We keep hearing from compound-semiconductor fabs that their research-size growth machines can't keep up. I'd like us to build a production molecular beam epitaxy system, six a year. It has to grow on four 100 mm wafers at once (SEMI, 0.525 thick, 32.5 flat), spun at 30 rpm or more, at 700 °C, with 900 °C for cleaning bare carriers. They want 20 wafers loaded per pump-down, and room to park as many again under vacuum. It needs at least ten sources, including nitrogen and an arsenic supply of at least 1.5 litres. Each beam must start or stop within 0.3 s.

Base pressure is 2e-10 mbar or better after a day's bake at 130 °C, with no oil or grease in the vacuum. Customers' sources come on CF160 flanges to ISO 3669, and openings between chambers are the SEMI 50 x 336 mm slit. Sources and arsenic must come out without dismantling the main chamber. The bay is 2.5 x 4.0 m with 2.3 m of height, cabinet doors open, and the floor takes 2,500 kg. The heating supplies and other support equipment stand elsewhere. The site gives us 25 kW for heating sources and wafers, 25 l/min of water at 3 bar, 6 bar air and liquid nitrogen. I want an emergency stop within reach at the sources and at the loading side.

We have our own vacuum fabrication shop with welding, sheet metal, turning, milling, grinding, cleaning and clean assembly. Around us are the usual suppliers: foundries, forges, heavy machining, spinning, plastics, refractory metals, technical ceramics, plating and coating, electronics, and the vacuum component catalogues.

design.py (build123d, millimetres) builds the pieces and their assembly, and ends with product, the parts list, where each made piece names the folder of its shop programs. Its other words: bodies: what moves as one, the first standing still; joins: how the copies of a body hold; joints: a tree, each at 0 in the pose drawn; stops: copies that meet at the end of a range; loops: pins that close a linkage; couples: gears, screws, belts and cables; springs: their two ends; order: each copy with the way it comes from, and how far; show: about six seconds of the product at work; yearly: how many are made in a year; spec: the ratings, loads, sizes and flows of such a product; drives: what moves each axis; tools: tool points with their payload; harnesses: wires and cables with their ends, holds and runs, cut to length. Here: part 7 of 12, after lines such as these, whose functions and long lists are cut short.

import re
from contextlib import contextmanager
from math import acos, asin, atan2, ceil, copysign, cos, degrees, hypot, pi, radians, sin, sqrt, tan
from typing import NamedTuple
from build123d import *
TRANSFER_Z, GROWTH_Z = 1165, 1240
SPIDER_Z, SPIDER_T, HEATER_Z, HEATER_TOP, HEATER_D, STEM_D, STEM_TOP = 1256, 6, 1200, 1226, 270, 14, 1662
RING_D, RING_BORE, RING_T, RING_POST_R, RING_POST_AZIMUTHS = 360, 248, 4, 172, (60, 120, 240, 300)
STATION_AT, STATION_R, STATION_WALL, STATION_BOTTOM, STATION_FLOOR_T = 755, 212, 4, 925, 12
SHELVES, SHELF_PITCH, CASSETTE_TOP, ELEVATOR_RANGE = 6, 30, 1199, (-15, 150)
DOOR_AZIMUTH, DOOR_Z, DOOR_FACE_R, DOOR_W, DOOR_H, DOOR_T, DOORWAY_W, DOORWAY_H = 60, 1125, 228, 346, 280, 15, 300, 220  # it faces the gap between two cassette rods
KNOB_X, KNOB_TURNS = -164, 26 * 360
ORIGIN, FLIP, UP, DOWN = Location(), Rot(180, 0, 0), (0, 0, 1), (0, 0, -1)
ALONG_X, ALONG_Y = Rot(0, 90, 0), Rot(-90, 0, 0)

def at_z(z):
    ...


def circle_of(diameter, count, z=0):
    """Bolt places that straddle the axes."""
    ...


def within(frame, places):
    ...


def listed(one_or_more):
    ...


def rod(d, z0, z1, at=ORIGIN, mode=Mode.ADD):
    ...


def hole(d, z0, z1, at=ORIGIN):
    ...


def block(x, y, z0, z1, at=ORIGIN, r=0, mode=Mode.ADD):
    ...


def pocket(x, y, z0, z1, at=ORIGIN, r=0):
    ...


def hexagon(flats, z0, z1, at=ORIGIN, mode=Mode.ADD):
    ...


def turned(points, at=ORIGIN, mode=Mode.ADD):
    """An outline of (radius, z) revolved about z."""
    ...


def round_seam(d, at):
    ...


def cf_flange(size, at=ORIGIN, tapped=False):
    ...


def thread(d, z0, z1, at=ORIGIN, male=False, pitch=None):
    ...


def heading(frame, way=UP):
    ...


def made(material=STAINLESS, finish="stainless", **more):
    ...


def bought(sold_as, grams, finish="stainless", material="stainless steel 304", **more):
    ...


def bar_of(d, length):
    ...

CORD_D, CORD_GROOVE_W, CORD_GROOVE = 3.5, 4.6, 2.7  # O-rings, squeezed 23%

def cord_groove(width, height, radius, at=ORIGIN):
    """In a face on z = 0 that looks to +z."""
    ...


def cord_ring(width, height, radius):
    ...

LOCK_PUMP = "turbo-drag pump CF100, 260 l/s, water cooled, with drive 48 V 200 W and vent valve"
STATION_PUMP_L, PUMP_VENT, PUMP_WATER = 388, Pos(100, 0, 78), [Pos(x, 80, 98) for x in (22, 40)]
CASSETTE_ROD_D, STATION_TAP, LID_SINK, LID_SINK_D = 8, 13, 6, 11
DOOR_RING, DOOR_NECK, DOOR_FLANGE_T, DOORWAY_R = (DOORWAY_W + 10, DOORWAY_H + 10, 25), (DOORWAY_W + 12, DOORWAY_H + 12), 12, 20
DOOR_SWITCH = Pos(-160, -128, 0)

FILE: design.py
CASSETTE_BOTTOM = TRANSFER_Z - (SHELVES - 1) * SHELF_PITCH - RING_T


@made()
def make_cassette_rod():
    return bar_of(CASSETTE_ROD_D, CASSETTE_TOP + SPIDER_T - CASSETTE_BOTTOM)


def pump_can():
    cf_flange(100)
    turned([(0, 10), (52, 10), (52, 64), (65, 70), (65, STATION_PUMP_L), (0, STATION_PUMP_L)])
    round_seam(130, at_z(84))
    hole(100, 0, STATION_PUMP_L - 18)
    rod(24, STATION_PUMP_L, STATION_PUMP_L + 22)


@bought("ion getter pump CF100, noble diode, 300 l/s", 9500)
def make_ion_pump():
    with BuildPart() as pump:  # under the storage station, and under the transfer chamber for the argon that its getter leaves
        pump_can()
    return pump.part


@bought(LOCK_PUMP, 12660)
def make_lock_pump():
    with BuildPart() as pump:
        pump_can()
        hole(8, 0, STATION_PUMP_L + 22)  # to the foreline
        block(86, 34, STATION_PUMP_L, STATION_PUMP_L + 24, Pos(85, 0, 0), r=3)  # drive
        rod(14, -45, -16, PUMP_VENT * ALONG_X)
        block(16, 36, -26, -10, within(Pos(0, -10, 0), PUMP_WATER), r=3)
        hexagon(14, -10, 0, PUMP_WATER)
        block(32, 28, -18, 18, PUMP_VENT, r=3)  # vent valve
        rod(34, 16, 42, PUMP_VENT * ALONG_X)
    return pump.part


@made(threads=thread(8, -DOOR_FLANGE_T, 0, DOOR_SWITCH, pitch=1))
def make_door_frame():
    with BuildPart() as frame:
        block(DOOR_W, DOOR_H, -DOOR_FLANGE_T, 0, r=6)
        block(*DOOR_NECK, -DOOR_FACE_R, 0, r=DOORWAY_R + 6)
        hole(2 * (STATION_R - STATION_WALL), -DOOR_H, DOOR_H, at_z(-DOOR_FACE_R) * ALONG_Y)
        pocket(DOORWAY_W, DOORWAY_H, -DOOR_FACE_R, 0, r=DOORWAY_R)
        cord_groove(*DOOR_RING)
        hole(6, -DOOR_FLANGE_T, 0, Pos(KNOB_X, 0, 0))
        hole(8, -DOOR_FLANGE_T, 0, DOOR_SWITCH)
    return frame.part


@bought("O-ring 320 x 3.5, FKM", 18, "black rubber", "rubber FKM")
def make_door_seal():
    (width, height, radius), play = DOOR_RING, CORD_GROOVE_W - CORD_D
    return cord_ring(width - play, height - play, radius - play / 2)  # stretched onto the groove's inner wall, it stays in when the door opens


@made()
def make_lock_door():
    with BuildPart() as door:
        block(DOOR_W, DOOR_H, 0, DOOR_T, r=6)
        hole(8, 0, DOOR_T, Pos(KNOB_X, 0, 0))
    return door.part


@bought("star knob M6x25", 25, "black plastic", "PA6", threads=thread(6, -25, 0, male=True))
def make_door_knob():
    with BuildPart() as knob:
        turned([(0, -25), (3, -25), (3, 0), (8, 0), (8, 12), (16, 14), (16, 24), (0, 24)])
        hole(10, 12, 24, circle_of(36, 6))
    return knob.part


# ---------------------------------------------------------------- putting it together

PLACES, BODIES, JOINS, STEPS = {}, {"frame": []}, [], [[]]
JOINTS, STOPS, LOOPS, COUPLES, DRIVES, SPRINGS, TOOLS = [], [], [], [], [], [], []


def put(pieces, places, way=UP, travel=40, body="frame", step=None, **joins):
    """One step of the order: copies of a piece, or the pieces of a unit, each a name or (name, body).
    way is where they come from, in their own frame; joins say what they are welded, pressed... to."""
    names = []
    for place in listed(places):
        for piece in listed(pieces):
            piece, carrier = piece if isinstance(piece, tuple) else (piece, body)
            PLACES.setdefault(piece, []).append(place)
            names.append(f"{piece}-{len(PLACES[piece])}")
            BODIES.setdefault(carrier, []).append(names[-1])
    JOINS.extend([name, other, kind] for kind, others in joins.items() for other in listed(others) for name in names[:: len(listed(pieces))])
    move = step or {"from": heading(listed(places)[0], way), "travel": travel}
    STEPS[-1].append({"put": names, **(move if STEPS[-1] else {})})
    return names if len(names) > 1 else names[0]


@contextmanager
def group(name, frame=ORIGIN, way=UP, travel=60, path=None, **first):
    """What is put inside is built aside, and then comes in as one."""
    STEPS.append([])
    yield
    steps = STEPS.pop()
    move = {"path": [heading(frame, leg) for leg in path], **first} if path else {"from": heading(frame, way), "travel": travel}
    STEPS[-1] += [{"group": name, "steps": steps}, {"put": [f"@{name}"], **(move if STEPS[-1] else {})}]


VENTED = {"Molybdenum screw": ("molybdenum", "titanium"), "Vented screw": ("stainless steel 304", "stainless")}
